**Kick-off: electric linear actuator for mobile machines**

Builders of harvesters, sweepers and small tippers want to drop the light hydraulic cylinder, with its pump and hoses, where one flap or chute has to move. We will offer them an electric linear actuator: a push rod pinned at both ends. We plan 20,000 a year. It is a middle-priced product. Cost matters, but a field failure costs the customer more than the part.

**What it must do**
- Stroke 350 ±3 mm, set by the customers' linkages.
- Push and pull 4,000 N along its axis, and cover the full stroke under that load in 22 s or less.
- Hold 4,000 N in either direction without power.
- Run a fifth of the time at full load, for 20,000 cycles out and back.

**What it fits into**
- Forks for 12.7 mm (1/2 in) clevis pins: 30 mm clear between the ears, 20 mm deep from the pin, ear ends rounded to 15 mm. The linkage brings no side load.
- At most 640 mm between pins when retracted.
- Body within 160 x 90 mm across the axis.
- At most 8.5 kg, so that one person can fit it.

**Supply and control**
- 24 V through two wires, a reversing switch and a 10 A slow fuse. The machine has no controller.
- Operators will hold the switch at the end of travel, or against a jammed flap. That must do no harm, and the actuator must come free on reversal.

**Environment**
- Outdoors, dust, mud and pressure washing: IP66 while moving, IP69K at rest.
- −30 to +70 °C.

Processes and suppliers are open.

# The design

**What the fuse allows**

350 mm in 22 s is 16 mm/s, and 4,000 N at that speed is 64 W. The fuse gives 240 W. I aim a little higher, at 4,500 N and nearly 19 mm/s, or 84 W out.

The first choice is the screw. A trapezoidal screw holds its load by itself, but turns only about 35 % of its input into thrust. At the brief's limit it needs 64 / 0.35 = 183 W. Motor and gears, at about 74 % and 85 %, deliver only 150 W from 10 A. So I take a rolled ball screw, 16 x 5 mm, at about 90 %. It needs 4,500 x 5 / (2π x 0.9) = 4.0 N m, and I allow 5 N m with the drag of brake and bearings.

Buckling settles the diameter. At full stroke about 380 mm of screw is in compression. On its 13.2 mm root it buckles at about 21 kN. A 12 mm screw with a 9.5 mm root would reach only 5.7 kN, less than the 7.7 kN that a jam can bring.

**Folding the motor back**

The motor is about 198 mm long from its seat to the cap's face. In line with the screw it would stretch the 577 mm between pins to at least 710 mm, even if the whole 65 mm gear case vanished. Set crosswise, it would exceed the 160 mm width. It therefore lies beside the tube, 70 mm from the screw. That leaves less than 1 mm between motor gasket and tube flange, and makes the body 144 x 78 mm.

The motor turns at about 4,400 rpm and the screw at 224, so I need nearly 20:1. One pair at 70 mm centres would need a wheel 133 mm across, in a 90 mm space. Two pairs fit: 12 to 73 teeth of module 0.8, then 17 to 55 of module 1. That is 19.7:1, with the idler 36 mm from the screw.

**Holding a screw that runs backwards**

A ball screw lets the load drive it. A magnetic brake on the motor would draw current during every move, and it would sit behind the overload clutch, so a shock could slip the clutch and drop the load. I put a load brake on the screw itself.

A 33 mm collar on the screw stands between two lined rings. Thrust presses it against one of them. Each ring runs on a needle thrust bearing, and a wrap spring lets it turn one way only. Driving against the load, the ring turns with the screw and nothing rubs. With power off, the ring locks. Driving with the load, the motor slips the lining.

Ignoring screw losses, the friction must exceed 5 / (2π x 12.1) = 0.066 at the mean radius. Slotted sintered bronze in grease should give 0.08 to 0.12. Above about 0.14 the motor could not back off after a jam, so the window has two sides.

**A held switch**

From standstill the motor draws an estimated 65 A, eight times its running 7.8 A, and would push with roughly eight times the rated force. Limit switches would guard the ends but not a jam in mid-stroke, and they need wiring across the case joints. I use a ball-detent clutch on the idler: six 7 mm balls, pressed by disc springs into cones in a plate. It is set to slip at 2.1 N m, which is 2.1 x 55/17 = 6.8 N m at the screw, or 4,500 x 6.8 / 5 = about 6,100 N at the rod. With none of the allowed drag it would be 6.8 x 2π x 0.9 / 5 = 7.7 kN, the worst load for everything downstream.

The end stops turn with the screw, so a stall on them puts no thrust on case or brake. PTFE-lined washers let the nut come off them again.

**The path of the force**

The push tube is stainless, 28.6 mm outside. At its thread relief it carries 7,700 / 144 = 53 MPa. The rear eye's stud, 11.7 mm at the relief, carries 72 MPa. Both eyes are C45 steel with 13 mm holes.

In push, the rear thrust bearing bears on the gear housing. In pull, the front one bears on the tube flange. Two long M5 screws tie that flange straight to the rear cover, 34.5 mm from the screw axis. They take about three quarters of the pull between housing and cover, 2,860 N each or 200 MPa. The cover tube carries no thrust. It takes the rod's small side loads and the nut's turning reaction, which two acetal sliders pass to keys in an extruded liner.

**Keeping water out of a pump**

Each stroke moves π/4 x 28.6² x 350 = 0.22 litres of air. In a sealed case that would suck water past the rod seal. Drilled passages lead the air through gear case and motor to a membrane vent in the motor cap. The rod has a wiper and an O-ring, the tube joints have O-rings, and the case and motor joints have gaskets.

**Making 20,000 a year**

The three gear-case sections and the motor cap are die cast in A380, with draft, and machined only at joints, seats, bores and threads. The two large gears, brake rings, linings and stops are pressed and sintered, so they keep to shapes that a press can eject. The clutch shaft is turned and hobbed. Cover tube, push tube and motor shell start as stock tube. Sliders, guide bush and brush holder are moulded, and the gaskets are die cut.

I buy the screw with its nut, the bearings, balls, disc springs, magnets, commutator, brushes, seals, gland, vent and fasteners.

**Order of assembly**

The screw gets its stops, nut, carrier, push tube and sliders on the bench. It passes through the flange, and the brake is stacked on its rear end. Gasket, housing, output gear and locknut follow. Then come the lined tube and its cap, and the front eye is rolled and staked in, its hole parallel to the rear one.

The armature, shell, brush holder, brushes and filter board go on from the front. The cable is plugged in before the motor cap slides down along it and is bolted. The preset clutch and the rear cover close the case.

**Check against the brief**

The model below still has the lined brake and no motor cut-out; the new load brake and the cut-out called for in this list are not in it yet.

- Stroke: met. The stop washers are 416 mm apart, and nut and carrier take 66 mm of that, which leaves 350 mm for the 350 ±3 mm asked.
- Force: met by calculation, rated 4,500 N both ways for the 4,000 N asked. The rolled joint of the front eye needs a pull test.
- Time: met by calculation, about 19 s of the 22 s allowed.
- Holding: not met. At a friction of 0.08 the margin is only 1.2 on a loss-free screw. That is too little for a flap that can fall on someone, and a lining for a margin of 1.5 would have to stay between 1.5 x 0.066 = 0.10 and the upper limit of 0.14, a tighter band than I expect of greased bronze. No actuator should ship until it has a load brake that the motor's own torque frees, whichever way the load acts, so that the friction can be set for that margin without an upper limit. How that brake is built, and whether it fits the 46 mm brake pocket, has to be worked out.
- Duty: to be tested. Lowering a full load at a friction of 0.1 puts about 5.4 N m x 23.5 rad/s = 130 W into the lined brake, and at 0.14 about 180 W. The brake that replaces it must take the load's own 84 W and whatever the motor adds.
- Life: the screw reaches (7.6/4.5)³ million turns, or 34,000 cycles at 140 turns each, where 20,000 are needed. Brushes, linings and gears are to be tested.
- Forks: met. The eyes are 28.6 and 26 mm wide in a 30 mm gap, their ends swing within 18.1 mm of the pin in a 20 mm depth, and the rear collar starts 17 mm from it, beyond the ears' 15 mm.
- Pin distance: met, 577 mm against at most 640 mm.
- Body: met, 144 x 78 mm over the motor gaskets, within 160 x 90 mm.
- Mass: met by estimate, 7.5 kg with 8.5 kg allowed.
- Supply: 7.8 A running on a 10 A fuse, met by estimate. The fuse's tolerance of the starting current is to be tested.
- Held switch and release: not met. The clutch ratchets until the operator lets go, because the motor then draws only about 9 A and need not blow the 10 A fuse. Before the actuator is released, it needs a cut-out that stops the motor before the clutch comes to harm, and still lets it reverse at once. What trips it has to be worked out: 9 A is only 15 % above the running 7.8 A, so the current alone may not tell a slipping clutch from a full load in the cold. The clutch setting, and whether the new brake comes free after a jam, are to be tested.
- IP66, IP69K and −30 to +70 °C: to be tested.
- Cost: not costed. Parts and assembly at 20,000 a year, with the new brake and the cut-out, have to be priced before release.

I accept some weak spots. At full stroke the sliders bear only 57 mm behind the guide bush, so the eye has an estimated 1.7 mm of play and the actuator tolerates no side load. Its holding load is no higher than its working load. New brushes mean unsoldering two leads.

design.py (build123d, millimetres) builds the pieces and their assembly, and ends with product, the parts list, where each made piece names the folder of its shop programs. Its other words: bodies: what moves as one, the first standing still; joins: how the copies of a body hold; joints: a tree, each at 0 in the pose drawn; after: joints that move first; holds_by: the pair that keeps a setting, or hand, or load; stops: copies that meet at the end of a range; couples: gears, screws, belts and cables; cables: drawn only; order: each copy with the way it comes from, and how far; show: about six seconds of the product at work; stands: false if it is held, hung or bolted down; mounted: what a wall, door or bench holds; along: threaded on before the wire is fixed; in_place: wound, tied or threaded where it sits; carries: the load of its use; yearly: how many are made in a year; spec: the ratings, loads, sizes and flows of such a product; harnesses: wires and cables with their ends, holds and runs, cut to length; fills: oil, gas, sand, potting or vacuum in a vessel, not drawn. Part 1 of 2:

FILE: design.py
"""Electric linear actuator: 24 V, 4500 N, parallel motor, spur gears with a ball-detent clutch, ball screw with a load brake."""
import math

from build123d import *

# Nearly every piece has z along the screw, toward the front eye. Names in _Z are stations from the gear housing's front face.
# Turned pieces are lists of steps, and their grooves lists of the same kind: (diameter, from z, to z[, radius of the front edge, or a bore's lead-in]).

STROKE, LEAD, FORCE = 350, 5, 4500  # the pins stand the stroke plus 227 apart
CENTRES = 70  # screw axis to motor axis
EDGE, LEAD_IN = 0.3, 20  # broken edges of turned pieces, and the angle of a mouth that an O-ring enters

# Gear case: tube flange, gear housing and rear cover
CASE_H, CASE_END, CORNER_X, CORNER_R, FLANGE_SIDE = 71, 35.5, 25.5, 4, 30.5
FLANGE_Z, SOCKET_Z, SOCKET_D, COVER_Z, BACK_Z = 13, 41, 59, -19, -52
GASKET_T, JOINT = 0.5, 0.4  # gasket sheet, and what it is squeezed to
RIM_Z = COVER_Z + JOINT
WALL, FRONT_WALL, BOSS_D, ROOT_R = 3, 4, 10, 0.8
FLANGE_SCREWS = [(x, y) for x in (21.5, -21.5) for y in (27, -27)]
TIE_SCREWS, INNER_SCREWS = FLANGE_SCREWS[:2], FLANGE_SCREWS[2:]
COVER_SCREWS = [(-62, 28.5), (-62, -28.5), (-98.5, 0)]
CASE_SCREWS = TIE_SCREWS + COVER_SCREWS
FLANGE_DOWELS, SLEEVE_D, SLEEVE_L, SLEEVE_SEAT = [(0, 30), (0, -30)], 7, 10, 5.5  # dowel sleeves round the tie screws locate the cover
SCREW_D, CLEAR_D, HEAD_SEAT_D, HEAD_Z, INNER_SEAT_Z = 5, 5.5, 9.2, -46.5, -6.5
TAP_DEPTH, COVER_TAP, FLANGE_TAP, DOWEL_D, DOWEL_L, DOWEL_DEPTH = 13, 13.5, 9.5, 4, 16, 8.5
FLOOR_Z, RIB_Z, RIB_W, RIB_ANGLES, RIB_RING = BACK_Z + FRONT_WALL, -39, 5, (0, 51, -51, 90, -90, 135, -135), (33, 42)  # in the cover
BREATHER_D, BREATHERS = 3, [(-14, 14), (-CENTRES, -23)]  # lead the air that the rod pumps to the vent

# Gears: 12 to 73 and 17 to 55 teeth, 19.7 : 1
FIRST_M, MOTOR_TEETH, CLUTCH_TEETH, SHIFT = 0.8, 12, 73, 0.3
SECOND_M, PINION_TEETH, OUTPUT_TEETH = 1, 17, 55
GEAR_BACKLASH, PINION_BACKLASH = 0.05, 0.11  # taken off the teeth
IDLER_X = -SECOND_M * (PINION_TEETH + OUTPUT_TEETH) / 2
BOSS_Z, OUTPUT_Z, OUTPUT_T, OUTPUT_WEB, NUT_ROOM_D = -17, -26.5, 8, 5, 28
GEAR_NUT_Z = OUTPUT_Z + OUTPUT_T - OUTPUT_WEB
BUSH_Z, BUSH_L, JOURNAL_D, IDLER_BORE, HUB_BORE = BOSS_Z - 0.5, 8, 8, 12, 23  # the idler bushes bottom in their bores

# Overload clutch: the gear carries six balls, which disc springs press into the cones of a plate that is fast on the shaft
# Only the balls and their race lift. Its nut is set to slip at 2.1 N m (200 N on the balls), 1.35 times the rated force
BALL_D, BALL_CIRCLE, BALLS, DETENT_D, DETENT_SLOPE = 7, 11, 6, 4, 30
PLATE_D, PLATE_T, PLATE_AF, CLUTCH_T, CLUTCH_BORE, RACE_T = 30, 2.9, 12, 5.8, 11, 1
DISC_H, DISCS, NUT_H = 0.88, 3, 5  # disc springs 1.15 high when free
DETENT_DEPTH = DETENT_D / 2 * math.tan(math.radians(DETENT_SLOPE))
PINION_Z = (OUTPUT_Z - 1.5, BUSH_Z - 0.3)
PLATE_Z = PINION_Z[0] - PLATE_T
CLUTCH_Z = PLATE_Z - 0.3 - CLUTCH_T
BALL_Z = PLATE_Z + DETENT_DEPTH - BALL_D / 2 / math.cos(math.radians(DETENT_SLOPE))
RACE_Z = BALL_Z - BALL_D / 2 - RACE_T
CLUTCH_THREAD = (FLOOR_Z + 0.2, -40)
CLUTCH_SHAFT = [(JOURNAL_D - 0.04, FLOOR_Z - BUSH_L + 0.5, CLUTCH_THREAD[0]), (10, CLUTCH_THREAD[0], CLUTCH_Z), (CLUTCH_BORE - 0.04, CLUTCH_Z, PLATE_Z),
                (13, PLATE_Z, PINION_Z[0]), (SECOND_M * (PINION_TEETH + 2), *PINION_Z), (JOURNAL_D - 0.04, PINION_Z[1], BUSH_Z + BUSH_L - 0.5)]

# Load brake: a collar between two lined rings, each of which a wrap spring lets turn one way only
# The bronze linings run in grease at a friction of 0.08 to 0.12: the brake holds from 0.06, and the motor backs off an obstacle up to 0.14
THRUST_D, THRUST_T, HUB_D, STUB_D, COLLAR_D, COLLAR_T = 35, 4, 20, 15, 33, 5
RING_D, RING_WEB, RING_SKIRT, RING_LEAD = 40, 7.5, 3.5, (0.4, 1)
LINING_T, GREASE_SLOTS, GREASE_SLOT = 1.5, 4, (6, 1.6)
BRAKE_MID_Z, POCKET_D, TANG_SLOT, END_PLAY = 6.5, 46, 3.6, 0.6
RING_OFFSET = COLLAR_T / 2 + LINING_T
BRAKE_FRONT_Z, BRAKE_REAR_Z = (BRAKE_MID_Z + way * (RING_OFFSET + RING_WEB + THRUST_T) for way in (1, -1))
HUB_FRONT_Z, HUB_REAR_Z = BRAKE_FRONT_Z - THRUST_T + 0.5, BRAKE_REAR_Z + 2  # stop sleeve and gear hub reach into the thrust bearings and centre their outer washers
THRUST_FACE_Z = BRAKE_FRONT_Z + END_PLAY
HUB_BUSH_BORE, HUB_BUSH_D, HUB_BUSH_L = HUB_D + 0.05, HUB_BORE + 0.07, 7.5  # the bore closes to size when it is pressed in
HUB = [(STUB_D - 0.04, HUB_REAR_Z, BRAKE_MID_Z - COLLAR_T / 2), (COLLAR_D, BRAKE_MID_Z - COLLAR_T / 2, BRAKE_MID_Z + COLLAR_T / 2),
       (STUB_D - 0.04, BRAKE_MID_Z + COLLAR_T / 2, HUB_FRONT_Z)]
GEAR_HUB, GEAR_LEAD = (HUB_D - 0.04, OUTPUT_T, HUB_REAR_Z - OUTPUT_Z), (0.4, 1)  # on the output gear; it is the screw's journal
WIRE_H, WIRE_W, WRAP_PITCH, WRAP_TURNS, TANG_R, TANG_L, WRAP_START = 2.5, 1.5, 1.6, 8, 3.5, 4, 1.1  # flat wire, wound on edge
WRAP_R = (RING_D + WIRE_H) / 2 - 0.1  # the coils press on the ring
WRAP_LAG = math.degrees(math.asin(TANG_R / (WRAP_R + TANG_R)))  # from the tang to the first coil
TANG_ROOT = TANG_R / math.tan(math.radians(WRAP_LAG))

# Rolled ball screw 16 x 5, right hand, for 3.175 balls, and its nut with an M26x1.5 nose
TRACK_D, TRACK_R, TRACK_ROOT, DRIVE_D, DRIVE_AF, SHOULDER_Z = 16, 1.7, 13.2, 12, 10, 29
STOP_D, STOP_T, STOP_L, STOP_HUB, STOP_WASHER_T = 22.6, 3, 9, 17, 1.5  # PTFE-lined washers let the nut come off its stops under load
NUT_Z, NUT_D, NUT_BODY, NOSE_D, NOSE_L = SHOULDER_Z + STOP_WASHER_T, 32.5, 30, 26, 12
CARRIER_Z, CARRIER_D, CARRIER_BODY, CARRIER_L, ROD_THREAD = NUT_Z + NUT_BODY, 38, 22, 36, 25
CARRIER = [(CARRIER_D, 0, CARRIER_BODY), (ROD_THREAD, CARRIER_BODY, CARRIER_L)]
CARRIER_BORE = [(NOSE_D, 0, NOSE_L + 3.5), (17, NOSE_L + 3.5, CARRIER_L)]
CARRIER_RELIEF, NOSE_RELIEF = (ROD_THREAD - 1.5, CARRIER_BODY, CARRIER_BODY + 2), (NOSE_D + 0.5, NOSE_L + 0.5, NOSE_L + 3.5)
SET_SCREW_AT, PEG_AT, PEG_D, PEG_L = 6, 16, 7, 4.5
# The sliders bear at the rear end of the nut, 57 behind the guide bush at full stroke
SLIDER_L, SLIDER_LAND, SLIDER_PLAY, SLIDER_RIBS = NUT_BODY + CARRIER_BODY, 13, 0.15, (2, 6.5, 11)
TIP_Z = CARRIER_Z + CARRIER_L + STROKE
COLLAR_Z = TIP_Z + STOP_WASHER_T
SCREW = [(10, GEAR_NUT_Z - NUT_H - 1, GEAR_NUT_Z + 2), (DRIVE_D - 0.04, GEAR_NUT_Z + 2, SHOULDER_Z), (TRACK_D, SHOULDER_Z, TIP_Z), (10, TIP_Z, COLLAR_Z + STOP_L + 8.5)]
SCREW_FLATS = (SCREW[1][1], HUB_FRONT_Z + 1)
SCREW_THREADS = [(SCREW[0][1], GEAR_NUT_Z + 1.5), (COLLAR_Z + STOP_L, SCREW[-1][2])]

# Cover tube, its cap, and the keyed liner that keeps the nut from turning
TUBE_D, TUBE_BORE, TUBE_END_Z = 50.8, 46.8, 462
TUBE_Z, TUBE_THREAD, TUBE_THREAD_L, TUBE_SEAT = 28, 50, 8, 50.6  # M50x1, and a land for the O-ring
CAP_THREAD, CAP_THREAD_L, CAP_BORE, CAP_L = 48, 11, 48.6, 24  # M48x1
TUBE_L = TUBE_END_Z - TUBE_Z
LINER_D, LINER_BORE, KEY_W, KEY_R, LINER_L = 46.4, 43.4, 3, 19.6, TUBE_L - CAP_L
TUBE = [(TUBE_THREAD, 0, TUBE_THREAD_L + 0.5), (TUBE_SEAT, TUBE_THREAD_L + 0.5, SOCKET_Z - TUBE_Z), (TUBE_D, SOCKET_Z - TUBE_Z, TUBE_L, 0.5)]
TUBE_INSIDE = [(TUBE_BORE, 0, LINER_L - 1), (CAP_THREAD, LINER_L - 1, LINER_L + CAP_THREAD_L), (CAP_BORE, LINER_L + CAP_THREAD_L, TUBE_L, 1.1)]
TUBE_RELIEF = (CAP_THREAD + 0.2, LINER_L - 2, LINER_L)
SOCKET = [(TUBE_THREAD, TUBE_Z, TUBE_Z + TUBE_THREAD_L), (TUBE_SEAT + 0.1, TUBE_Z + TUBE_THREAD_L, SOCKET_Z)]
SOCKET_RELIEF, SOCKET_GROOVE = (TUBE_THREAD + 0.2, TUBE_Z + 0.1, TUBE_Z + 2.1), (52.9, 37.4, 39.5)
ROD_D, ROD_BORE, ROD_Z, ROD_END_Z = 28.6, 23.6, CARRIER_Z + CARRIER_BODY, 488
ROD_L, ROD_THREAD_L = ROD_END_Z - ROD_Z, CARRIER_L - CARRIER_BODY + 1
ROD_INSIDE = [(ROD_THREAD, 0, ROD_THREAD_L + 1), (ROD_BORE, ROD_THREAD_L + 1, ROD_L, 1.5)]
ROD_RELIEF = (ROD_THREAD + 0.2, ROD_THREAD_L, ROD_THREAD_L + 2)
GUIDE_GROOVE, GUIDE_L, GUIDE_SLIT = (31.8, 2.5, 10.3), 7.5, 1.5
CAP = [(CAP_THREAD, 0, CAP_THREAD_L + 1), (CAP_BORE - 0.1, CAP_THREAD_L + 1, CAP_L)]
CAP_INSIDE = [(ROD_D + 0.6, 0, 20), (34.8, 20, CAP_L)]
CAP_RELIEF, CAP_GROOVE = (CAP_THREAD - 1.5, CAP_THREAD_L, CAP_THREAD_L + 2), (46.3, 17, 19.1)
ROD_SEAL_GROOVE, WIPER_GROOVE = (32.8, 12.5, 15.8), (38.1, 17.5, 22.3)  # for a 1 1/8 inch wiper
NOTCH_W, NOTCH_DEPTH, NOTCH_R, NOTCH_L = 1.5, 1.5, 21.5, 3.5

# Eyes, for 1/2 inch clevis pins
PIN_D, EYE_L, EYE_HOLE = 13, 22, 11
FRONT_EYE = [(ROD_BORE - 0.06, -20, 0), (ROD_D, 0, EYE_L, 1)]
BEAD_AT, BEAD_R, BEAD_DEPTH, STAKE_AT, STAKE_D = -4.5, 2.5, 0.9, -11, 1.8
EYE_GROOVE, DIMPLE_D, DIMPLE_DEPTH = (21.3, -17.5, -15.4), 2.5, 1.5  # the stakes enter four dimples
PAD_OUT_Z, PAD_IN_Z, PAD_D, PAD_SEAL_D, PAD_SEAL_Z, WASHER_SEAT_D, REAR_HOLE, REAR_AF = -58, -49.5, (34, 50), 22.6, -56.5, 29, -20, 14.2
REAR_EYE = [(26, -31.5, -3), (32, -3, 0), (16, 0, 8), (14, 8, 19)]  # M14x1.5 stud
REAR_RELIEF = (11.7, 8, 10.5)

# Motor
MOTOR_D, MOTOR_GASKET_D, MOTOR_GASKET_T, MOTOR_JOINT = 77, 77.6, 2, 1.6
MOTOR_SEAT_Z, SHELL_L, MOTOR_CAP_L = 5.5, 110.5, 84
SHELL_Z = MOTOR_SEAT_Z + MOTOR_JOINT
MOTOR_CAP_Z = SHELL_Z + SHELL_L + MOTOR_JOINT
BOLT_R, BOLT_ANGLE, BOLT_NOTCH, BOLT_SINK, BOLT_L = 30.5, 145, 11, 5.5, 200
PIP_R, PIP_D, PIP_L = 8, 4.5, 5.5  # peg beside the gland
PORT_R, PORT_ANGLE, PORT_D, GLAND_BOSS, VENT_BOSS, GLAND_L, CABLE_D, CABLE_L = 24.5, 60, 23, 8, 5.5, 32, 7.5, 42
SHELL_BORE, REGISTER_D, SPIGOT_D, REGISTER_L, HOLDER_SEAT = 70, 73, 72.9, 3.4, 6
HOLDER_Z, HOLDER_WALL, HOLDER_HOLE = MOTOR_CAP_Z + HOLDER_SEAT, 2, 26
LUG_W, LUG_ANGLES = 6, (90, 215, 325)  # uneven, so that the brush holder fits the shell one way only
SHELL = [(MOTOR_D, 0, SHELL_L), (SPIGOT_D, SHELL_L, HOLDER_Z - SHELL_Z)]
SHELL_INSIDE = [(REGISTER_D, 0, REGISTER_L), (SHELL_BORE, REGISTER_L, SHELL[1][2])]
SPIGOT_Z = SHELL_Z + REGISTER_L
CORE_Z, CORE_L, CORE_D, SLOTS, MAGNET_L, MAGNET_BORE, MAGNET_ARC, COIL_END = 29, 70, 52.6, 12, 80, 54, 130, 10
SLOT_ROOT, SLOT_TOP, TOOTH_W, SLOT_MOUTH = 18, 24.3, 4, 2.2
DRIVE_BEARING, END_BEARING, DRIVE_BEARING_Z, END_BEARING_Z, WAVE_T = (12, 28, 8), (8, 22, 7), -15, 180, 0.9  # 6001 and 608
SEAT_LEAD = 1  # leads the end bearing into the cap
COMMUTATOR_Z, COMMUTATOR_D, COMMUTATOR_L = 117, 23, 24
MOTOR_PINION = (FIRST_M * (MOTOR_TEETH + 2 + 2 * SHIFT), CLUTCH_Z - 1, CLUTCH_Z + CLUTCH_T + 1)
SHAFT = [(*MOTOR_PINION[:2], DRIVE_BEARING_Z - 2.5), (12.01, DRIVE_BEARING_Z - 2.5, DRIVE_BEARING_Z + 8), (14, DRIVE_BEARING_Z + 8, COMMUTATOR_Z),
         (10.02, COMMUTATOR_Z, COMMUTATOR_Z + COMMUTATOR_L), (9.8, COMMUTATOR_Z + COMMUTATOR_L, END_BEARING_Z),
         (8.005, END_BEARING_Z, END_BEARING_Z + 7)]  # knurled under core and commutator
SHAFT_NECK = (8, MOTOR_PINION[2], SHAFT[1][1])  # room for the hob to run out
BRUSH_W, BRUSH_H, BRUSH_END, CHANNEL_END, SPRING_D, SPRING_WIRE = 6, 10, 22.5, 31.5, 5.4, 0.4
CHANNEL_H = BRUSH_H + 0.2
BOARD_D, BOARD_T, BOARD_SCREW_R, BOARD_SCREW_ANGLE = 66, 1.6, 28, -30

# Wiring: the header stands on the gland's side of the through bolts, so that no core crosses a bolt or the shaft
AMPS = 7.8  # at full load
HEADER, BRUSH_PADS = (22, 18), [(24, 125), (24, 235)]  # radius and angle on the board
HEADER_PEG_D, HEADER_PEGS = 3, [(6.17, 3.18), (-6.17, 3.18)]  # Mega-Fit header, two poles, upright
PIGTAIL_R, PIGTAIL_L, PIGTAIL_RISE, PIGTAIL_HOLE = 20, 26, 9, 1.75
LEAD_SLOT = (3, 14.5, 22)  # wide, from and to radius: it stops the pigtail of a worn brush short of the commutator
GLAND_THREAD_L, GLAND_BORE, GRIP_L, GRIP_AT, STRIP_AT = 8, 8.2, 10, 27, -16  # the gland's seal and the jacket's end count from the gland's seat
CORES_L, CORES_BOW, CORES_BOW_Z = 38, (27, 40), 181  # the free cores bow outward, between bearing boss and wall
CLAMP_W, CLAMP_T, CLAMP_EAR = 5, 0.5, (4, 2.3)  # ear clamp on the jacket
CLAMP_AT = -GLAND_THREAD_L - CLAMP_W / 2

UP = (Align.CENTER, Align.CENTER, Align.MIN)
DOWN = (Align.CENTER, Align.CENTER, Align.MAX)


def polar(radius, angle):
    return radius * math.cos(math.radians(angle)), radius * math.sin(math.radians(angle))


MOTOR_BOLTS = [(x - CENTRES, y) for x, y in (polar(BOLT_R, BOLT_ANGLE), polar(-BOLT_R, BOLT_ANGLE))]
GLAND_AT, VENT_AT = polar(PORT_R, PORT_ANGLE), polar(-PORT_R, PORT_ANGLE)
BOARD_SCREWS = [polar(way * BOARD_SCREW_R, BOARD_SCREW_ANGLE) for way in (1, -1)]


# ---- Sketches that several pieces share

def contour(steps, side=1):
    """(r, z) along turned steps with their edges broken, or (r, z, radius) at a rounded one; side is -1 in a bore."""
    points = []
    for k, (d, start, end, *radius) in enumerate(steps):
        for z, way in ((start, 1), (end, -1)):
            rise = side * (d - steps[k - way][0]) / 2 if 0 <= k - way < len(steps) else math.inf
            if radius and z == end:
                points += [(d / 2, z, *radius)] if side > 0 else [(d / 2, z - radius[0]), (d / 2 + radius[0] * math.tan(math.radians(LEAD_IN)), z)]
            elif rise > 2 * EDGE:
                points += [(d / 2 - side * EDGE, z), (d / 2, z + way * EDGE)][::way]
            else:
                points.append((d / 2, z + way * max(2 * rise, 0)))  # a low step is a ramp
    return points


def half_section(outside, inside=None, grooves=(), inner_grooves=()):
    """What is revolved about z."""
    bore = contour(inside, -1) if inside else [(0, outside[0][1]), (0, outside[-1][2])]
    with BuildSketch(Plane.XZ) as section:
        Polygon(*(point[:2] for point in contour(outside)), *bore[::-1], align=None)
        for r, z, radius in (point for point in contour(outside) if len(point) == 3):
            fillet(section.vertices().sort_by_distance((r, z, 0))[0], radius)
        for cuts, align in ((grooves, Align.MIN), (inner_grooves, Align.MAX)):
            for d, start, end in cuts:
                with Locations((d / 2, start)):
                    Rectangle(d / 2, end - start, align=(align, Align.MIN), mode=Mode.SUBTRACT)
    return section.sketch


def circles(d, z=0, places=((0, 0),)):
    with BuildSketch(Plane.XY.offset(z)) as sketch:
        with Locations(*places):
            Circle(d / 2)
    return sketch.sketch


def double_d(d, across, z=0):
    """A round with two flats."""
    with BuildSketch(Plane.XY.offset(z)) as sketch:
        Circle(d / 2)
        Rectangle(2 * d, across, mode=Mode.INTERSECT)
    return sketch.sketch


def flats(across, z):
    """What two flats take off a shaft."""
    with BuildSketch(Plane.XY.offset(z)) as sketch:
        Rectangle(2 * across, 2 * across)
        Rectangle(2 * across, across, mode=Mode.SUBTRACT)
    return sketch.sketch


def gear_outline(module, teeth, shift=0, backlash=GEAR_BACKLASH):
    """20 degree involute teeth, the first on +x."""
    pitch, pressure = module * teeth / 2, math.radians(20)
    base, root, tip = pitch * math.cos(pressure), pitch - (1.25 - shift) * module, pitch + (1 + shift) * module
    thick = module * (math.pi / 2 + 2 * shift * math.tan(pressure)) - backlash

    def half_angle(r):
        roll = math.acos(min(base / r, 1))
        return math.degrees(thick / 2 / pitch + math.tan(pressure) - pressure - math.tan(roll) + roll)

    low, step = max(base, root), 360 / teeth
    with BuildSketch() as sketch:
        with BuildLine():
            for angle in (k * step for k in range(teeth)):
                for side in (-1, 1):
                    ThreePointArc(*(polar(r, angle + side * half_angle(r)) for r in (low, (low + tip) / 2, tip)))
                    if low > root:
                        Line(*(polar(r, angle + side * half_angle(low)) for r in (root, low)))
                CenterArc((0, 0), tip, angle - half_angle(tip), 2 * half_angle(tip))
                CenterArc((0, 0), root, angle + half_angle(low), step - 2 * half_angle(low))
        make_face()
    return sketch.sketch


def tooth_gaps(module, teeth, z, shift=0):
    """What the hob takes out of a blank."""
    with BuildSketch(Plane.XY.offset(z)) as sketch:
        Circle(module * teeth)
        add(gear_outline(module, teeth, shift, PINION_BACKLASH), mode=Mode.SUBTRACT)
    return sketch.sketch


def case_outline(flange=False, inset=0, bosses=(), boss_d=BOSS_D):
    """The gear case seen from the front, or only its tube flange. With an inset it is the room inside, less the bosses on the wall."""
    top = CASE_H / 2
    back, nose = (-CORNER_X, -FLANGE_SIDE) if flange else (-CENTRES, -CENTRES - top)
    with BuildSketch() as sketch:
        with BuildLine():
            ThreePointArc((CORNER_X, -top), (CASE_END, 0), (CORNER_X, top))
            Line((CORNER_X, top), (back, top))
            ThreePointArc((back, top), (nose, 0), (back, -top))
            Line((back, -top), (CORNER_X, -top))
        make_face()
        fillet(sketch.vertices().filter_by(lambda v: abs(v.X) < CASE_END), CORNER_R)
        if inset:
            offset(amount=-inset)
        for x, y in bosses:
            outward = math.degrees(math.atan2(y, x - (0 if flange else min(max(x, -CENTRES), 0))))
            with Locations(Location((x, y), outward) * Pos(boss_d, 0)):
                SlotCenterToCenter(2 * boss_d, boss_d, mode=Mode.SUBTRACT)
        if bosses:
            offset(amount=-1.8)
            offset(amount=1.8)  # rounds the inside corners
    return sketch.sketch


# ---- Castings

def inside_corners(part, z):
    """Where walls and bosses rise from the floor at z."""
    return part.edges().filter_by_position(Axis.Z, z - 0.01, z + 0.01).filter_by(Edge.is_interior)


def make_tube_flange():
    ceiling = FLANGE_Z - FRONT_WALL
    with BuildPart() as part:
        extrude(Pos(Z=JOINT) * case_outline(flange=True), FLANGE_Z - JOINT, dir=(0, 0, 1), taper=1.5)
        fillet(part.edges().group_by(Axis.Z)[-1], 1)
        with BuildSketch(Plane.XZ) as socket:
            Polygon((0, ceiling), (SOCKET_D / 2 + 3, ceiling), (SOCKET_D / 2 + 3, FLANGE_Z), (SOCKET_D / 2 + 0.25, FLANGE_Z),
                    (SOCKET_D / 2 - 0.25, SOCKET_Z), (0, SOCKET_Z), align=None)
            fillet(socket.vertices().filter_by(lambda v: abs(v.X - SOCKET_D / 2) < 1), 1.8)
        revolve(axis=Axis.Z)
        extrude(Pos(Z=JOINT) * case_outline(flange=True), SOCKET_Z, dir=(0, 0, 1), taper=1.5, mode=Mode.INTERSECT)
        # Brake room; the rib on its wall has a slot for the tangs of the wrap springs
        extrude(Pos(Z=JOINT) * case_outline(True, WALL + 0.5, FLANGE_SCREWS + FLANGE_DOWELS), ceiling - JOINT, dir=(0, 0, 1), taper=3.3, mode=Mode.SUBTRACT)
        with BuildSketch(Plane.XY.offset(JOINT)):
            with Locations((28, 0)):
                Rectangle(10.5, 10)
        extrude(amount=ceiling, taper=-3.3)
        extrude(circles(POCKET_D + 2.5, JOINT), THRUST_FACE_Z - JOINT, taper=2.1, mode=Mode.SUBTRACT)
        fillet(inside_corners(part, ceiling), ROOT_R)
        with BuildSketch(Plane.XY.offset(JOINT)):
            with Locations((23, 0)):
                SlotOverall(13, TANG_SLOT)
        extrude(amount=ceiling + 0.6, taper=2.8, mode=Mode.SUBTRACT)
        # Threaded seat of the cover tube
        for d, start, end in (*SOCKET, SOCKET_RELIEF, SOCKET_GROOVE):
            extrude(circles(d, start), end - start, mode=Mode.SUBTRACT)
        chamfer(part.edges().group_by(Axis.Z)[-1].sort_by(SortBy.RADIUS)[0], EDGE)
        extrude(circles(HUB_D + 2.5, THRUST_FACE_Z), TUBE_Z - THRUST_FACE_Z, taper=4, mode=Mode.SUBTRACT)
        extrude(circles(BREATHER_D, THRUST_FACE_Z, BREATHERS[:1]), TUBE_Z, mode=Mode.SUBTRACT)
        extrude(circles(SCREW_D, JOINT, FLANGE_SCREWS), FLANGE_TAP + 1.5, mode=Mode.SUBTRACT)
        extrude(circles(DOWEL_D, JOINT, FLANGE_DOWELS), DOWEL_DEPTH, mode=Mode.SUBTRACT)
    return part.part


def make_gear_housing():
    motor, idler = [(-CENTRES, 0)], [(IDLER_X, 0)]
    with BuildPart() as part:
        extrude(case_outline(), -RIM_Z, dir=(0, 0, -1), taper=1.2)
        extrude(Pos(Z=RIM_Z) * case_outline(False, WALL, CASE_SCREWS), -RIM_Z - FRONT_WALL, dir=(0, 0, 1), taper=2.5, mode=Mode.SUBTRACT)
        # Bosses inside: brake pocket, screw bush, idler bush, motor bearing, screw and dowel pads
        for d, places, z in ((POCKET_D + 7.5, [(0, 0)], BRAKE_REAR_Z - 5.5), (HUB_BORE + 9, [(0, 0)], BOSS_Z), (IDLER_BORE + 8, idler, BOSS_Z),
                             (DRIVE_BEARING[1] + 8, motor, DRIVE_BEARING_Z - WALL), (BOSS_D + 2, INNER_SCREWS + MOTOR_BOLTS[1:], INNER_SEAT_Z),
                             (BOSS_D - 1.5, MOTOR_BOLTS[:1], INNER_SEAT_Z), (BOSS_D, FLANGE_DOWELS, -DOWEL_DEPTH - 3)):
            extrude(circles(d, -2, places), z + 2, taper=2.6)
        with BuildSketch(Plane.XY.offset(-2)):
            with Locations((IDLER_X + 10, 0)):
                Rectangle(7, 11)
        extrude(amount=BRAKE_REAR_Z - 3, taper=2.6)  # web from the idler boss to the pocket
        # Motor seat with its spigot
        extrude(circles(MOTOR_D, 0, motor), MOTOR_SEAT_Z, taper=2.5)
        extrude(circles(SPIGOT_D, MOTOR_SEAT_Z, motor), SPIGOT_Z - MOTOR_SEAT_Z)
        extrude(circles(REGISTER_D - 6, SPIGOT_Z, motor), -SPIGOT_Z, taper=3.3, mode=Mode.SUBTRACT)
        extrude(circles(BOSS_D, 0, MOTOR_BOLTS), SPIGOT_Z, taper=3.3)
        # Bores and holes
        extrude(circles(POCKET_D + 1), BRAKE_REAR_Z, taper=3.3, mode=Mode.SUBTRACT)
        extrude(circles(HUB_BORE), RIM_Z, mode=Mode.SUBTRACT)
        extrude(circles(IDLER_BORE, BUSH_Z, idler), BUSH_L, mode=Mode.SUBTRACT)
        extrude(circles(IDLER_BORE - 2, BUSH_Z + BUSH_L, idler), 2.5, taper=8, mode=Mode.SUBTRACT)
        extrude(circles(DRIVE_BEARING[1], 0, motor), DRIVE_BEARING_Z, mode=Mode.SUBTRACT)
        extrude(circles(DRIVE_BEARING[1] - 4, 0, motor), RIM_Z, mode=Mode.SUBTRACT)
        extrude(circles(CLEAR_D, 0, FLANGE_SCREWS), RIM_Z, mode=Mode.SUBTRACT)
        extrude(circles(BREATHER_D, 0, BREATHERS), RIM_Z, mode=Mode.SUBTRACT)
        extrude(circles(SCREW_D, RIM_Z, COVER_SCREWS), COVER_TAP + 1.5, mode=Mode.SUBTRACT)
        extrude(circles(SCREW_D, SPIGOT_Z, MOTOR_BOLTS), -TAP_DEPTH - 1.5, mode=Mode.SUBTRACT)
        extrude(circles(SLEEVE_D, RIM_Z, TIE_SCREWS), SLEEVE_SEAT, mode=Mode.SUBTRACT)
        extrude(circles(DOWEL_D, 0, FLANGE_DOWELS), -DOWEL_DEPTH, mode=Mode.SUBTRACT)
        for floor in (0, -FRONT_WALL, BRAKE_REAR_Z - 5.5):
            fillet(inside_corners(part, floor), ROOT_R)
    return part.part


def make_rear_cover():
    idler = [(IDLER_X, 0)]
    with BuildPart() as part:
        extrude(Pos(Z=COVER_Z) * case_outline(), COVER_Z - BACK_Z, dir=(0, 0, -1), taper=1)
        fillet(part.edges().group_by(Axis.Z)[0], 1.5)
        extrude(Pos(Z=COVER_Z) * case_outline(False, WALL + 0.4, CASE_SCREWS), COVER_Z - RIB_Z, dir=(0, 0, -1), taper=1.8, mode=Mode.SUBTRACT)
        fillet(inside_corners(part, RIB_Z), ROOT_R)
        # Pockets leave a ring round the seat of the rear eye, and ribs from it to the walls and the tie screws
        with BuildSketch(Plane.XY.offset(RIB_Z)):
            add(case_outline(False, WALL + 2, CASE_SCREWS, BOSS_D + 3.2))
            Circle(RIB_RING[1] / 2, mode=Mode.SUBTRACT)
            with Locations(*(Rot(Z=angle) for angle in RIB_ANGLES)):
                Rectangle(CASE_H, RIB_W, align=(Align.MIN, Align.CENTER), mode=Mode.SUBTRACT)
            offset(amount=-2)
            offset(amount=2)
        extrude(amount=FLOOR_Z - RIB_Z, taper=3.2, mode=Mode.SUBTRACT)
        fillet(inside_corners(part, FLOOR_Z), 1.2)
        extrude(circles(RIB_RING[0], RIB_Z), PAD_IN_Z + 0.4 - RIB_Z, taper=3.2, mode=Mode.SUBTRACT)
        fillet(inside_corners(part, PAD_IN_Z + 0.4), 1.2)
        # Faced seats for the eye, its O-ring and its washer
        with Locations((0, 0, BACK_Z)):
            Cone(PAD_D[0] / 2, PAD_D[1] / 2, BACK_Z - PAD_OUT_Z, align=DOWN)
        extrude(circles(WASHER_SEAT_D, PAD_IN_Z), 1, mode=Mode.SUBTRACT)
        extrude(double_d(REAR_EYE[2][0] + 1.2, REAR_AF + 1.2, PAD_IN_Z), PAD_SEAL_Z - PAD_IN_Z, taper=3.8, mode=Mode.SUBTRACT)
        extrude(circles(PAD_SEAL_D, PAD_OUT_Z), PAD_SEAL_Z - PAD_OUT_Z, mode=Mode.SUBTRACT)
        # Boss for the idler bush
        extrude(circles(IDLER_BORE + 8, BACK_Z, idler), FLOOR_Z - BUSH_L - WALL - BACK_Z, taper=2)
        fillet(part.edges().filter_by_position(Axis.Z, BACK_Z - 0.01, BACK_Z + 0.01).sort_by_distance((IDLER_X, 0, BACK_Z))[0], ROOT_R)
        extrude(circles(IDLER_BORE, FLOOR_Z, idler), -BUSH_L, mode=Mode.SUBTRACT)
        extrude(circles(CLEAR_D, COVER_Z, CASE_SCREWS), BACK_Z, mode=Mode.SUBTRACT)
        extrude(circles(HEAD_SEAT_D, HEAD_Z, CASE_SCREWS), BACK_Z, mode=Mode.SUBTRACT)
        extrude(circles(SLEEVE_D, COVER_Z, TIE_SCREWS), -SLEEVE_SEAT, mode=Mode.SUBTRACT)
    return part.part


def make_motor_cap():
    ceiling, seat, bearing = MOTOR_CAP_L - WALL, MOTOR_CAP_L - BOLT_SINK, END_BEARING_Z - MOTOR_CAP_Z
    with BuildPart() as part:
        extrude(circles(MOTOR_D), MOTOR_CAP_L, taper=0.6)
        fillet(part.edges().sort_by(Axis.Z)[-1], 3)
        extrude(circles(SHELL_BORE + 0.5), ceiling, taper=1.1, mode=Mode.SUBTRACT)
        extrude(circles(REGISTER_D), HOLDER_SEAT, mode=Mode.SUBTRACT)
        # Bearing boss
        extrude(circles(END_BEARING[1] + 8, ceiling), bearing - ceiling, taper=2.2)
        extrude(circles(END_BEARING[1] - 3, bearing), ceiling - bearing, taper=2.2, mode=Mode.SUBTRACT)
        extrude(circles(END_BEARING[1], bearing), END_BEARING[2] + WAVE_T, mode=Mode.SUBTRACT)
        extrude(circles(END_BEARING[1] + 2 * SEAT_LEAD, bearing), SEAT_LEAD, taper=45, mode=Mode.SUBTRACT)
        # Notches for the heads of the through bolts, each on a pad
        with BuildSketch(Plane.XY.offset(ceiling)):
            with PolarLocations(BOLT_R, 2):
                Circle(BOLT_NOTCH / 2 + WALL)
            Circle(MOTOR_D / 2 - 2, mode=Mode.INTERSECT)
        extrude(amount=seat - WALL - ceiling, taper=4)
        fillet(inside_corners(part, ceiling), ROOT_R)
        with BuildSketch(Plane.XY.offset(MOTOR_CAP_L)):
            with PolarLocations(BOLT_R + 5, 2):
                SlotCenterToCenter(10, BOLT_NOTCH + 0.5)
        extrude(amount=-BOLT_SINK, taper=4, mode=Mode.SUBTRACT)
        extrude(circles(CLEAR_D, seat, [(BOLT_R, 0), (-BOLT_R, 0)]), -WALL, mode=Mode.SUBTRACT)
        extrude(circles(PIP_D, MOTOR_CAP_L, [polar(PIP_R, PORT_ANGLE)]), PIP_L, taper=4)
        # Ports for gland and vent: M16x1.5 and M12x1.5, EN 60423
        for place, height, thread in ((GLAND_AT, GLAND_BOSS, 16), (VENT_AT, VENT_BOSS, 12)):
            extrude(circles(PORT_D + 0.5, ceiling, [place]), WALL + height, taper=1.8)
            extrude(circles(thread, ceiling, [place]), WALL + height, mode=Mode.SUBTRACT)
    return part.part


# ---- Gaskets

def make_flange_gasket():
    with BuildPart() as part:
        with BuildSketch():
            add(case_outline(flange=True))
            for d, places in ((POCKET_D + 2.5, [(0, 0)]), (CLEAR_D, FLANGE_SCREWS), (DOWEL_D + 0.2, FLANGE_DOWELS)):
                add(circles(d, 0, places), mode=Mode.SUBTRACT)
        extrude(amount=GASKET_T)
    return part.part


def make_cover_gasket():
    with BuildPart() as part:
        with BuildSketch():
            add(case_outline(inset=0.2))
            add(case_outline(False, WALL + 0.4, CASE_SCREWS, BOSS_D + 1.6), mode=Mode.SUBTRACT)
            for d, places in ((CLEAR_D, COVER_SCREWS), (SLEEVE_D + 0.2, TIE_SCREWS)):
                add(circles(d, 0, places), mode=Mode.SUBTRACT)
        extrude(amount=GASKET_T)
    return part.part


def make_motor_gasket():
    return make_ring(REGISTER_D, MOTOR_GASKET_D, MOTOR_GASKET_T)


# ---- Tubes and eyes

def make_cover_tube():
    with BuildPart() as part:
        revolve(half_section(TUBE, TUBE_INSIDE, inner_grooves=[TUBE_RELIEF]), Axis.Z)
    return part.part


def make_liner():
    with BuildPart() as part:
        with BuildSketch() as section:
            Circle(LINER_D / 2)
            Circle(LINER_BORE / 2, mode=Mode.SUBTRACT)
            with PolarLocations(KEY_R + 1.5, 2, 90):
                Rectangle(3, KEY_W)
            fillet(section.vertices().filter_by(lambda v: abs(v.Y) > 1), 0.4)
        extrude(amount=LINER_L)
    return part.part


def make_tube_cap():
    with BuildPart() as part:
        revolve(half_section(CAP, CAP_INSIDE, [CAP_RELIEF, CAP_GROOVE], [GUIDE_GROOVE, ROD_SEAL_GROOVE, WIPER_GROOVE]), Axis.Z)
        with BuildSketch(Plane.XY.offset(CAP_L)):
            with PolarLocations(NOTCH_R, 4, 45):
                SlotOverall(NOTCH_L, NOTCH_W)
        extrude(amount=-NOTCH_DEPTH, mode=Mode.SUBTRACT)
    return part.part


def make_guide_bush():
    """Slit, so that it springs into its groove."""
    with BuildPart() as part:
        add(make_ring(ROD_D + 0.2, GUIDE_GROOVE[0], GUIDE_L))
        Box(ROD_D, GUIDE_SLIT, GUIDE_L, align=(Align.MAX, Align.CENTER, Align.MIN), mode=Mode.SUBTRACT)
    return part.part


def make_push_tube(rolled=True):
    """Its front end is rolled into the groove of the eye, and staked into its dimples."""
    with BuildPart() as part:
        revolve(half_section([(ROD_D, 0, ROD_L)], ROD_INSIDE, inner_grooves=[ROD_RELIEF]), Axis.Z)
        if rolled:
            with BuildSketch(Plane.XZ):
                with Locations((ROD_BORE / 2 + BEAD_R - BEAD_DEPTH, ROD_L + BEAD_AT)):
                    Circle(BEAD_R)
                    Rectangle(2 * BEAD_R, 2 * BEAD_R, align=(Align.MIN, Align.CENTER), mode=Mode.SUBTRACT)
            revolve(axis=Axis.Z)
            with Locations((0, 0, ROD_L + BEAD_AT)):
                Torus(ROD_D / 2 + 2 - BEAD_DEPTH, 2, mode=Mode.SUBTRACT)
            for turn in range(0, 360, 90):
                with Locations(Rot(Z=turn) * Pos(ROD_BORE / 2 + 0.1, 0, ROD_L + STAKE_AT) * Rot(Y=-90)):
                    Cone(DIMPLE_D / 2 + 0.05, DIMPLE_D / 2 - 0.2, 0.6, align=UP)
                with Locations(Rot(Z=turn) * Pos(ROD_D / 2, 0, ROD_L + STAKE_AT) * Rot(Y=-90)):
                    Cone(STAKE_D / 2, 0.2, 0.7, align=UP, mode=Mode.SUBTRACT)
    return part.part


def make_front_eye():
    with BuildPart() as part:
        revolve(half_section(FRONT_EYE, grooves=[EYE_GROOVE]), Axis.Z)
        with Locations(*(Rot(Z=turn) * Pos(FRONT_EYE[0][0] / 2, 0, STAKE_AT) * Rot(Y=90) for turn in range(0, 360, 90))):
            Cylinder(DIMPLE_D / 2, DIMPLE_DEPTH / 2, align=DOWN, mode=Mode.SUBTRACT)
            with Locations((0, 0, -DIMPLE_DEPTH)):
                Cone(0, DIMPLE_D / 2, DIMPLE_DEPTH / 2, align=UP, mode=Mode.SUBTRACT)
        with Locations((0, 0, BEAD_AT)):
            Torus(ROD_BORE / 2 + BEAD_R - BEAD_DEPTH, BEAD_R, mode=Mode.SUBTRACT)
        with Locations(Plane.YZ * Pos(0, EYE_HOLE)):
            Hole(PIN_D / 2)
    return part.part


def make_rear_eye():
    with BuildPart() as part:
        revolve(half_section(REAR_EYE, grooves=[REAR_RELIEF]), Axis.Z)
        extrude(flats(REAR_AF, 0), REAR_EYE[2][2], mode=Mode.SUBTRACT)
        with Locations(Plane.YZ * Pos(0, REAR_HOLE)):
            Hole(PIN_D / 2)
    return part.part


# ---- Screw, nut carrier and brake

TRACK_START = NUT_Z - LEAD  # where the ball track crosses +x


def make_ball_screw():
    radius = TRACK_ROOT / 2 + TRACK_R
    with BuildPart() as turn:
        with BuildSketch(Plane.XZ):
            with Locations((radius, 0)):
                Circle(TRACK_R)
        sweep(path=Edge.make_helix(LEAD, LEAD, radius), is_frenet=True)
    with BuildPart() as part:
        revolve(half_section(SCREW), Axis.Z)
        extrude(flats(DRIVE_AF - 0.04, SCREW_FLATS[0]), SCREW_FLATS[1] - SCREW_FLATS[0], mode=Mode.SUBTRACT)
        with Locations(*((0, 0, TRACK_START + LEAD * k) for k in range(math.ceil((TIP_Z + TRACK_R - TRACK_START) / LEAD)))):
            add(turn.part, mode=Mode.SUBTRACT)
    return part.part


def make_nut_carrier():
    with BuildPart() as part:
        revolve(half_section(CARRIER, CARRIER_BORE, [CARRIER_RELIEF], [NOSE_RELIEF]), Axis.Z)
        with BuildSketch(Plane.XZ):
            with Locations((0, SET_SCREW_AT)):
                Circle(2)
        extrude(amount=-CARRIER_D, mode=Mode.SUBTRACT)
        with Locations(Plane.YZ * Pos(0, PEG_AT)):
            Hole(PEG_D / 2)
    return part.part


def make_slider():
    """Half of a guide ring round nut and carrier. Its peg sits in the carrier and its edges run on the liner's keys; y lies along the screw and z points outward."""
    land, bore, peg = LINER_BORE / 2 - SLIDER_PLAY, CARRIER_D / 2 + 0.05, [(0, NUT_BODY + PEG_AT)]
    with BuildPart() as part:
        with BuildSketch():
            Polygon((bore, 0), (land, 0), (land, SLIDER_LAND), (land - 0.3, SLIDER_LAND + 3), (land - 0.3, SLIDER_L - 3), (land - 1, SLIDER_L), (bore, SLIDER_L), align=None)
            with Locations(*((bore + 0.5, y) for y in SLIDER_RIBS)):
                Trapezoid(2.4, bore + 0.5 - NUT_D / 2 - 0.02, 85, rotation=90, align=(Align.CENTER, Align.MIN))
        revolve(axis=Axis.Y)
        with BuildSketch(Plane.XY.offset(KEY_W / 2 + 0.2)):
            Rectangle(2 * LINER_D, SLIDER_L - 0.2, align=(Align.CENTER, Align.MIN))
        extrude(amount=land, taper=0.6, mode=Mode.INTERSECT)
        extrude(circles(PEG_D - 0.04, bore + 0.5, peg), -PEG_L - 0.5, taper=0.5)
        extrude(circles(PEG_D - 4, land, peg), -PEG_L, taper=1, mode=Mode.SUBTRACT)
    return part.part


def make_stop_sleeve():
    """Both end stops turn with the screw, so that a stall on them loads neither case nor brake."""
    return make_ring(DRIVE_D + 0.1, HUB_D - 0.1, SHOULDER_Z - HUB_FRONT_Z)


def make_stop_collar():
    with BuildPart() as part:
        extrude(circles(STOP_D), STOP_T)
        extrude(circles(STOP_HUB), STOP_L)
        Hole(10.1 / 2)
    return part.part


def make_tip_guide():
    """Steadies the screw in the push tube; its grooves let the air pass."""
    with BuildPart() as part:
        with BuildSketch():
            Circle(ROD_BORE / 2 - 0.2)
            Circle(STOP_HUB / 2 + 0.2, mode=Mode.SUBTRACT)
            with PolarLocations(ROD_BORE / 2 + 0.5, 4, 45):
                Circle(1.5, mode=Mode.SUBTRACT)
        extrude(amount=STOP_L - STOP_T - 0.5)
    return part.part


def make_brake_hub():
    with BuildPart() as part:
        revolve(half_section(HUB), Axis.Z)
        extrude(double_d(DRIVE_D, DRIVE_AF, HUB[0][1]), HUB[-1][2] - HUB[0][1], mode=Mode.SUBTRACT)
    return part.part


def make_hub_bush():
    return make_ring(HUB_BUSH_BORE, HUB_BUSH_D, HUB_BUSH_L)


def make_brake_ring(drum=RING_D, lead=RING_LEAD):
    """Its skirts lengthen the drum and centre the thrust bearing; a cone leads the wrap spring on."""
    with BuildPart() as part:
        extrude(circles(drum, -RING_SKIRT), RING_WEB + 2 * RING_SKIRT)
        if lead:
            chamfer(part.edges().sort_by(Axis.Z)[-1], *lead, reference=part.faces().sort_by(Axis.Z)[-1])
        for z in (-RING_SKIRT, RING_WEB):
            extrude(circles(THRUST_D + 0.2, z), RING_SKIRT, mode=Mode.SUBTRACT)
        Hole(STUB_D / 2 + 0.1)
    return part.part


def make_brake_lining():
    """Its slots keep the face in grease."""
    with BuildPart() as part:
        with BuildSketch():
            Circle(COLLAR_D / 2)
            Circle(STUB_D / 2 + 0.25, mode=Mode.SUBTRACT)
            with PolarLocations(COLLAR_D / 2, GREASE_SLOTS):
                SlotOverall(2 * GREASE_SLOT[0], GREASE_SLOT[1], mode=Mode.SUBTRACT)
        extrude(amount=LINING_T)
    return part.part


def make_wrap_spring():
    """A tang along +x, and left-hand coils."""
    room = WIRE_H + 0.16, WIRE_W + 0.06  # the room that the wire takes, a little more than the wire
    with BuildPart() as turn:
        with BuildSketch(Plane.XZ):
            with Locations((WRAP_R, 0)):
                Rectangle(*room)
        sweep(path=Edge.make_helix(WRAP_PITCH, WRAP_PITCH, WRAP_R, lefthand=True), is_frenet=True)
    with BuildPart() as part:
        with BuildLine() as tang:
            Line((TANG_ROOT + TANG_L, 0), (TANG_ROOT, 0))
            TangentArc((TANG_ROOT, 0), polar(WRAP_R, -WRAP_LAG), tangent=(-1, 0))
        with BuildSketch(Plane.YZ.offset(TANG_ROOT + TANG_L)):
            Rectangle(*room)
        sweep(path=tang.line)
        with Locations(*(Pos(Z=WRAP_PITCH * k) * Rot(Z=-WRAP_LAG) for k in range(WRAP_TURNS))):
            add(turn.part)
    return part.part


# ---- Gears and clutch

def make_output_gear(hub=GEAR_HUB[0], lead=GEAR_LEAD):
    """A cone leads its hub into the rear thrust bearing."""
    with BuildPart() as part:
        extrude(gear_outline(SECOND_M, OUTPUT_TEETH), OUTPUT_T, dir=(0, 0, 1))
        extrude(circles(hub, OUTPUT_T), GEAR_HUB[2] - OUTPUT_T)
        if lead:
            chamfer(part.edges().sort_by(Axis.Z)[-1], *lead, reference=part.faces().sort_by(Axis.Z)[-1])
        extrude(circles(NUT_ROOM_D), OUTPUT_T - OUTPUT_WEB, mode=Mode.SUBTRACT)
        extrude(double_d(DRIVE_D, DRIVE_AF), GEAR_HUB[2], mode=Mode.SUBTRACT)
    return part.part


def make_clutch_gear():
    """Turns freely on the clutch shaft, and carries the balls in its holes."""
    with BuildPart() as part:
        extrude(gear_outline(FIRST_M, CLUTCH_TEETH, -SHIFT), CLUTCH_T, dir=(0, 0, 1))
        Hole(CLUTCH_BORE / 2)
        with PolarLocations(BALL_CIRCLE, BALLS):
            Hole(BALL_D / 2 + 0.05)
    return part.part


def make_detent_plate():
    with BuildPart() as part:
        with BuildSketch() as section:
            Circle(PLATE_D / 2)
            RegularPolygon(PLATE_AF / 2, 6, major_radius=False, mode=Mode.SUBTRACT)
            fillet(section.vertices().filter_by(lambda v: math.hypot(v.X, v.Y) < PLATE_AF), 1.5)
        extrude(amount=PLATE_T)
        with Locations((0, 0, PLATE_T)), PolarLocations(BALL_CIRCLE, BALLS):
            Cone(0, DETENT_D / 2, DETENT_DEPTH, align=DOWN, mode=Mode.SUBTRACT)
    return part.part


def make_clutch_shaft():
    with BuildPart() as part:
        revolve(half_section(CLUTCH_SHAFT), Axis.Z)
        extrude(tooth_gaps(SECOND_M, PINION_TEETH, PINION_Z[0]), PINION_Z[1] - PINION_Z[0], dir=(0, 0, 1), mode=Mode.SUBTRACT)
        with BuildSketch(Plane.XY.offset(PLATE_Z)):
            Circle(PLATE_AF)
            RegularPolygon(PLATE_AF / 2 - 0.05, 6, major_radius=False, mode=Mode.SUBTRACT)
        extrude(amount=PLATE_T, mode=Mode.SUBTRACT)
    return part.part


# ---- Motor

def lugs(width, z):
    with BuildSketch(Plane.XY.offset(z)) as sketch:
        with Locations(*(Rot(Z=angle) * Pos(SHELL_BORE / 2, 0) for angle in LUG_ANGLES)):
            Rectangle(10, width)
    return sketch.sketch


def make_motor_shell():
    """Its notches locate the jig that the magnets are glued in, and then the brush holder."""
    with BuildPart() as part:
        revolve(half_section(SHELL, SHELL_INSIDE), Axis.Z)
        extrude(lugs(LUG_W, SHELL[1][2]), -HOLDER_WALL - 0.05, mode=Mode.SUBTRACT)
    return part.part


def make_armature_shaft():
    with BuildPart() as part:
        revolve(half_section(SHAFT, grooves=[SHAFT_NECK]), Axis.Z)
        extrude(tooth_gaps(FIRST_M, MOTOR_TEETH, MOTOR_PINION[1], SHIFT), MOTOR_PINION[2] - MOTOR_PINION[1], dir=(0, 0, 1), mode=Mode.SUBTRACT)
    return part.part


def armature_slots():
    with BuildSketch() as sketch:
        Circle(SLOT_TOP)
        Circle(SLOT_ROOT, mode=Mode.SUBTRACT)
        with PolarLocations(CORE_D / 2, SLOTS, 180 / SLOTS):
            Rectangle(CORE_D, TOOTH_W, mode=Mode.SUBTRACT)
        fillet(sketch.vertices(), 1)
    return sketch.sketch


def make_armature_core():
    with BuildPart() as part:
        with BuildSketch():
            Circle(CORE_D / 2)
            Circle(SHAFT[2][0] / 2 - 0.02, mode=Mode.SUBTRACT)
            add(armature_slots(), mode=Mode.SUBTRACT)
            with PolarLocations(CORE_D / 2, SLOTS):
                Rectangle(6, SLOT_MOUTH, mode=Mode.SUBTRACT)
        extrude(amount=CORE_L)
    return part.part


def make_armature_winding():
    """The room that the coils fill: slots, two heads, and the leads to the commutator."""
    with BuildPart() as part:
        extrude(armature_slots(), CORE_L, dir=(0, 0, 1))
        with BuildSketch(Plane.XZ) as heads:
            with Locations((9, -COIL_END), (9, CORE_L)):
                RectangleRounded(SLOT_TOP - 6.5 - 1.5, COIL_END, 1, align=(Align.MIN, Align.MIN))
            with Locations((10.5, CORE_L + COIL_END)):
                Rectangle(3, COMMUTATOR_Z - CORE_Z - CORE_L - COIL_END, align=(Align.MIN, Align.MIN))
        revolve(axis=Axis.Z)
    return part.part

def make_brush_holder():
    """Its lugs lie in the notches of the shell, under the cap; the filter board closes its two channels."""
    with BuildPart() as part:
        with BuildSketch(Plane.XY.offset(-HOLDER_WALL)):
            add(lugs(LUG_W - 0.1, 0))
            Circle(REGISTER_D / 2 - 0.2, mode=Mode.INTERSECT)
            Circle(SHELL_BORE / 2 - 0.15)
        extrude(amount=HOLDER_WALL)
        with BuildSketch():
            RectangleRounded(BRUSH_W + 0.2 + 2 * HOLDER_WALL, 2 * (CHANNEL_END + HOLDER_WALL), 1.5)
        extrude(amount=CHANNEL_H, taper=0.5)
        with BuildSketch():
            Rectangle(BRUSH_W + 0.2, 2 * CHANNEL_END)
        extrude(amount=CHANNEL_H, taper=-0.5, mode=Mode.SUBTRACT)
        extrude(circles(6.5, 0, BOARD_SCREWS), CHANNEL_H, taper=1)
        extrude(circles(2.45, CHANNEL_H, BOARD_SCREWS), -CHANNEL_H, taper=0.5, mode=Mode.SUBTRACT)
        extrude(circles(HOLDER_HOLE, -HOLDER_WALL), CHANNEL_H + HOLDER_WALL, taper=-0.5, mode=Mode.SUBTRACT)
        extrude(circles(SCREW_D + 0.3, 0, [(BOLT_R, 0), (-BOLT_R, 0)]), -HOLDER_WALL, mode=Mode.SUBTRACT)
    return part.part


def make_brush_spring():
    return make_ring(SPRING_D - 2 * SPRING_WIRE, SPRING_D, CHANNEL_END - BRUSH_END)


def make_filter_board():
    with BuildPart() as part:
        with BuildSketch():
            Circle(BOARD_D / 2)
            Circle(HOLDER_HOLE / 2, mode=Mode.SUBTRACT)
            with PolarLocations(middle(LEAD_SLOT), 2, 90):
                SlotOverall(LEAD_SLOT[2] - LEAD_SLOT[1], LEAD_SLOT[0], mode=Mode.SUBTRACT)
            with PolarLocations(BOLT_R + 3, 2):
                SlotCenterToCenter(6, 7, mode=Mode.SUBTRACT)
            add(circles(3.2, 0, BOARD_SCREWS), mode=Mode.SUBTRACT)
            add(circles(PIGTAIL_HOLE, 0, [polar(*pad) for pad in BRUSH_PADS]), mode=Mode.SUBTRACT)
            add(Location(polar(*HEADER), HEADER[1]) * circles(HEADER_PEG_D, 0, HEADER_PEGS), mode=Mode.SUBTRACT)
        extrude(amount=BOARD_T)
    return part.part


# ---- Bought parts

def make_ring(bore, outside, height):
    with BuildPart() as part:
        extrude(circles(outside), height)
        Hole(bore / 2)
    return part.part


def make_o_ring(bore, cord):
    with BuildPart() as part:
        Torus((bore + cord) / 2, cord / 2)
    return part.part


def make_screw(length, d=SCREW_D, head=(8.5, 5), key=4):
    with BuildPart() as part:
        Cylinder(head[0] / 2, head[1], align=UP)
        chamfer(part.edges().sort_by(Axis.Z)[-1], 0.4)
        Cylinder(d / 2, length, align=DOWN)
        with BuildSketch(Plane.XY.offset(head[1])):
            RegularPolygon(key / 2, 6, major_radius=False)
        extrude(amount=-head[1] / 2, mode=Mode.SUBTRACT)
    return part.part


def make_nut(d, across, height):
    with BuildPart() as part:
        with BuildSketch():
            RegularPolygon(across / 2, 6, major_radius=False)
            Circle(d / 2, mode=Mode.SUBTRACT)
        extrude(amount=height)
    return part.part


def make_pin(d, length):
    with BuildPart() as part:
        extrude(circles(d), length)
    return part.part


def make_dowel_sleeve():
    with BuildPart() as part:
        revolve(half_section([(SLEEVE_D - 0.02, 0, SLEEVE_L)], [(5.3, 0, SLEEVE_L)]), Axis.Z)
    return part.part


def make_set_screw():
    with BuildPart() as part:
        Cylinder(2, 5, align=DOWN)
        with BuildSketch():
            RegularPolygon(1, 6, major_radius=False)
        extrude(amount=-2, mode=Mode.SUBTRACT)
    return part.part


def make_bearing_ring(bore, outside, width, inner):
    split = bore + 0.32 * (outside - bore)
    with BuildPart() as part:
        if inner:
            add(make_ring(bore, split, width))
            add(Pos(Z=width / 2 - 1) * make_ring(bore, split + 0.8, 2))
        else:
            add(make_ring(split + 0.04, outside, width))
            extrude(circles(split + 0.84, width / 2 - 1.02), 2.04, mode=Mode.SUBTRACT)
    return part.part


def make_ball():
    with BuildPart() as part:
        Sphere(BALL_D / 2)
    return part.part


def make_disc_spring():
    with BuildPart() as part:
        with BuildSketch(Plane.XZ):
            Polygon((5.1, 0), (5.6, 0), (10, DISC_H - 0.5), (10, DISC_H), (9.5, DISC_H), (5.1, 0.5), align=None)
        revolve(axis=Axis.Z)
    return part.part


def make_ball_nut():
    """With the loaded balls of its three circuits; their returns lie inside its wall."""
    with BuildPart() as part:
        revolve(half_section([(NUT_D, 0, NUT_BODY), (NOSE_D, NUT_BODY, NUT_BODY + NOSE_L)], [(TRACK_D + 1, 0, NUT_BODY + NOSE_L)]), Axis.Z)
        with Locations(*((*polar(TRACK_ROOT / 2 + TRACK_R - 0.03, angle), LEAD * (turn + angle / 360)) for turn in (1, 3, 5) for angle in range(12, 312, 25))):
            Sphere(3.175 / 2)
    return part.part
